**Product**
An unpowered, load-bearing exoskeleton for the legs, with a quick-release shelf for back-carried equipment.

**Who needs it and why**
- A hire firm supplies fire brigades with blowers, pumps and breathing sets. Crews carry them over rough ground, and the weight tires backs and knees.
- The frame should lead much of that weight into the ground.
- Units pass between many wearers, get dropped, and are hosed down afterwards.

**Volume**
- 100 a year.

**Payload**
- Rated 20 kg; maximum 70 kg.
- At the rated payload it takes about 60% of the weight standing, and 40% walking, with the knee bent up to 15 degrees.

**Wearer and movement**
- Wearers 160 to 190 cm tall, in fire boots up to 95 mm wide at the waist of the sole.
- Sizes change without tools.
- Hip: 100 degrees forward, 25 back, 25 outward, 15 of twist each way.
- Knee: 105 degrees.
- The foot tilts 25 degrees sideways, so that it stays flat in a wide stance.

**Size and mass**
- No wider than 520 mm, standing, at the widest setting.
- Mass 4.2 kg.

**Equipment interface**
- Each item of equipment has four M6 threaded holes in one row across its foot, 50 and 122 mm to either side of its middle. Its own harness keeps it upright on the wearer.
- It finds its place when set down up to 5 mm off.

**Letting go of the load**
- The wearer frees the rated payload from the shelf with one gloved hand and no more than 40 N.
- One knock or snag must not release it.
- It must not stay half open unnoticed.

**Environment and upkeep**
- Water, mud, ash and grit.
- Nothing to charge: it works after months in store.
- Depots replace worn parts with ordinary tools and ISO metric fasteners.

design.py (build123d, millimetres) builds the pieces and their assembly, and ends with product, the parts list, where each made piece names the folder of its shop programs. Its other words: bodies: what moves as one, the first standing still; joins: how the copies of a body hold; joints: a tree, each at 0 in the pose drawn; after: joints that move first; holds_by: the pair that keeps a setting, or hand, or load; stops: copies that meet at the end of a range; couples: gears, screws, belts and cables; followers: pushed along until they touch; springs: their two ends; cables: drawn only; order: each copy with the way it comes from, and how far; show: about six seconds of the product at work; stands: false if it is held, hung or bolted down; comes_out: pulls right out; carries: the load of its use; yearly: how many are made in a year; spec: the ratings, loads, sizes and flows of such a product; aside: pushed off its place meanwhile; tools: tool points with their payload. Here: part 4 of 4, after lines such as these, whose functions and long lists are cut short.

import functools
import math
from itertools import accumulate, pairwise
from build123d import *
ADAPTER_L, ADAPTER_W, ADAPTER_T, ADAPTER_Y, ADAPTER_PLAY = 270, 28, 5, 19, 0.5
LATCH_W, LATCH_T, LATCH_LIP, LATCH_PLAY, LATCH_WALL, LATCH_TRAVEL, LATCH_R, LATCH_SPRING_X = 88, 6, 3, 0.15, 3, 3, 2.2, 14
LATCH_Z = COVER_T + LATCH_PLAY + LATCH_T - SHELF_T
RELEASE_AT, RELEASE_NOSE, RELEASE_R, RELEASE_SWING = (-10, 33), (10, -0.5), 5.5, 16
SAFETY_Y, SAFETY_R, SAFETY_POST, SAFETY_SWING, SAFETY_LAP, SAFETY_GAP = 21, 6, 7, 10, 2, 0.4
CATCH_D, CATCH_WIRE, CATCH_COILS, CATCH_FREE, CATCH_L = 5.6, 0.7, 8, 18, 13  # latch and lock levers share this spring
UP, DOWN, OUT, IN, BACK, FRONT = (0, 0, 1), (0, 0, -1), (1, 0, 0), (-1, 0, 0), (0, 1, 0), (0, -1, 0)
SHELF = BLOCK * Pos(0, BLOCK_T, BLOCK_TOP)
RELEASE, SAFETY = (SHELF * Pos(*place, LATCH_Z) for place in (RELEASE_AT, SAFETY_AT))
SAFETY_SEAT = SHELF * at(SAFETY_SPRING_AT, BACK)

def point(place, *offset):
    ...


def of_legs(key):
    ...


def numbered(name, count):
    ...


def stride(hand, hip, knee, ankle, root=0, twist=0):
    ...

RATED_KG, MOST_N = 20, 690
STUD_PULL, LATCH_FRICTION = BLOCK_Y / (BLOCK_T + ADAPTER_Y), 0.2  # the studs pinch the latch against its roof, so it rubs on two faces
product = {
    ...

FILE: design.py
    "joints": [
        {"name": "safety", "type": "hinge", "on": "pelvis", "moves": "safety catch", "at": point(SAFETY), "axis": UP, "range": [0, SAFETY_SWING]},
        {"name": "release", "type": "hinge", "on": "pelvis", "moves": "release lever", "at": point(RELEASE), "axis": DOWN, "range": [0, RELEASE_SWING],
         "after": {"safety": SAFETY_SWING}, "holds_by": ["Safety catch-1", "Release lever-1"]},
        {"name": "latch", "type": "slide", "on": "pelvis", "moves": "latch", "at": point(SHELF, 0, ADAPTER_Y, LATCH_Z), "axis": FRONT, "range": [0, LATCH_TRAVEL]},
        {"name": "adapter", "type": "slide", "on": "pelvis", "moves": "adapter", "at": point(SHELF, 0, ADAPTER_Y, 0), "axis": UP, "range": [0, 30],
         "comes_out": True, "after": {"safety": SAFETY_SWING, "release": RELEASE_SWING, "latch": LATCH_TRAVEL}, "holds_by": ["Latch-1", "Adapter stud-1"]},
        *of_legs("joints"),
    ],
    "stops": [{"joint": joint, "at": end, "between": [a, b]} for joint, end, a, b in (
        *(("release", end, "Release lever-1", "Shelf-1") for end in (0, RELEASE_SWING)), ("latch", LATCH_TRAVEL, "Latch-1", "Shelf-1"),
        *(("safety", end, "Safety catch-1", "Shelf-1") for end in (0, SAFETY_SWING)), ("adapter", 0, "Adapter plate-1", "Shelf-1"), *of_legs("stops"))],
    "followers": [{"joint": "latch", "between": ["Latch-1", "Release lever-1"], "toward": -1}],
    "couples": of_legs("couples"),
    "springs": [*of_legs("springs"), {"copy": "Safety spring-1", "from": ["pelvis", point(SAFETY_SEAT)], "to": ["safety catch", point(SAFETY_SEAT, 0, 0, CATCH_L)]}],
    # The frame is passive: it has no supply, driver or sensor. Its only cables are the two knee cords and the dials' laces.
    "cables": of_legs("cables"),
    "order": [
        *of_legs("groups"),
        {"group": "adapter", "steps": [{"put": ["Adapter plate-1"]}, {"put": numbered("Adapter stud", 2), "from": UP, "travel": 25}]},
        {"group": "rear plate", "steps": [{"put": ["Rear plate-1"]}, {"put": of_legs("plate bushes"), "from": FRONT, "travel": 15}]},
        {"put": ["Lumbar block-1"]},
        {"put": of_legs("block bushes"), "from": BACK, "travel": 30},
        {"put": numbered("Dowel", 4), "from": BACK, "travel": 15},
        {"put": ["Shelf-1"], "from": BACK, "travel": 20},
        {"put": numbered("Shelf screw", 4), "from": BACK, "travel": 55},
        {"put": ["Safety spring-1"], "from": BACK, "travel": 45},
        *({"put": names, "from": DOWN, "travel": 20} for names in (
            ["Safety catch-1"], ["Catch washer-1"], ["Catch screw-1"],
            ["Release pin-1"], ["Release lever-1"], ["Latch-1"], ["Catch spring-1", "Catch spring-4"], ["Latch cover-1"], numbered("Cover screw", 4))),
        *({"put": [f"@{hand} root eye"], "from": BACK, "travel": 40} for hand in ("left", "right")),
        {"put": ["@rear plate"], "from": BACK, "travel": 20},
        {"put": numbered("Plate screw", 6), "from": BACK, "travel": 20},
        *of_legs("fitting"),
        {"put": ["@adapter"], "from": UP, "travel": 30, "aside": {"Latch-1": [0, -LATCH_TRAVEL, 0]}},
    ],
    "show": [
        {"move": stride("left", 35, 55, -10) | stride("right", -18, 10, 20), "seconds": 0.8},
        {"move": stride("left", -18, 10, 20) | stride("right", 35, 55, -10), "seconds": 1.0},
        {"move": stride("left", 85, 100, -15) | stride("right", 0, 0, 0), "seconds": 1.0},
        {"move": stride("left", 0, 0, 0) | stride("right", 10, 15, 10, 28, -15), "seconds": 1.0},
        {"move": stride("left", 95, 115, -24, 12, 10) | stride("right", 95, 115, -24, 12, -10), "seconds": 1.1},
        {"move": stride("left", 0, 0, 0) | stride("right", 0, 0, 0), "seconds": 0.9},
        {"move": {"safety": SAFETY_SWING}, "seconds": 0.3},
        {"move": {"release": RELEASE_SWING}, "seconds": 0.4},
        {"move": {"adapter": 30}, "seconds": 0.5},
    ],
    "tools": [{"on": "Adapter plate-1", "at": point(SHELF, 0, ADAPTER_Y, 0), "payload_kg": RATED_KG}],
    "carries": [{"on": ["Adapter plate-1"], "newtons": MOST_N}],
    "stands": False,  # the wearer holds it upright
    "spec": {"grams": 4200, "loads": [
        *({"on": f"Ankle post-{k}", "newtons": MOST_N / 2, "way": UP} for k in (1, 2)),
        {"on": "Adapter plate-1", "newtons": round(MOST_N * STUD_PULL), "way": UP}],
        "work": [{"drive": "release", "by": "hand", "out": "latch", "travel": 2.7, "newtons": round(2 * LATCH_FRICTION * STUD_PULL * 9.81 * RATED_KG)}]},
}
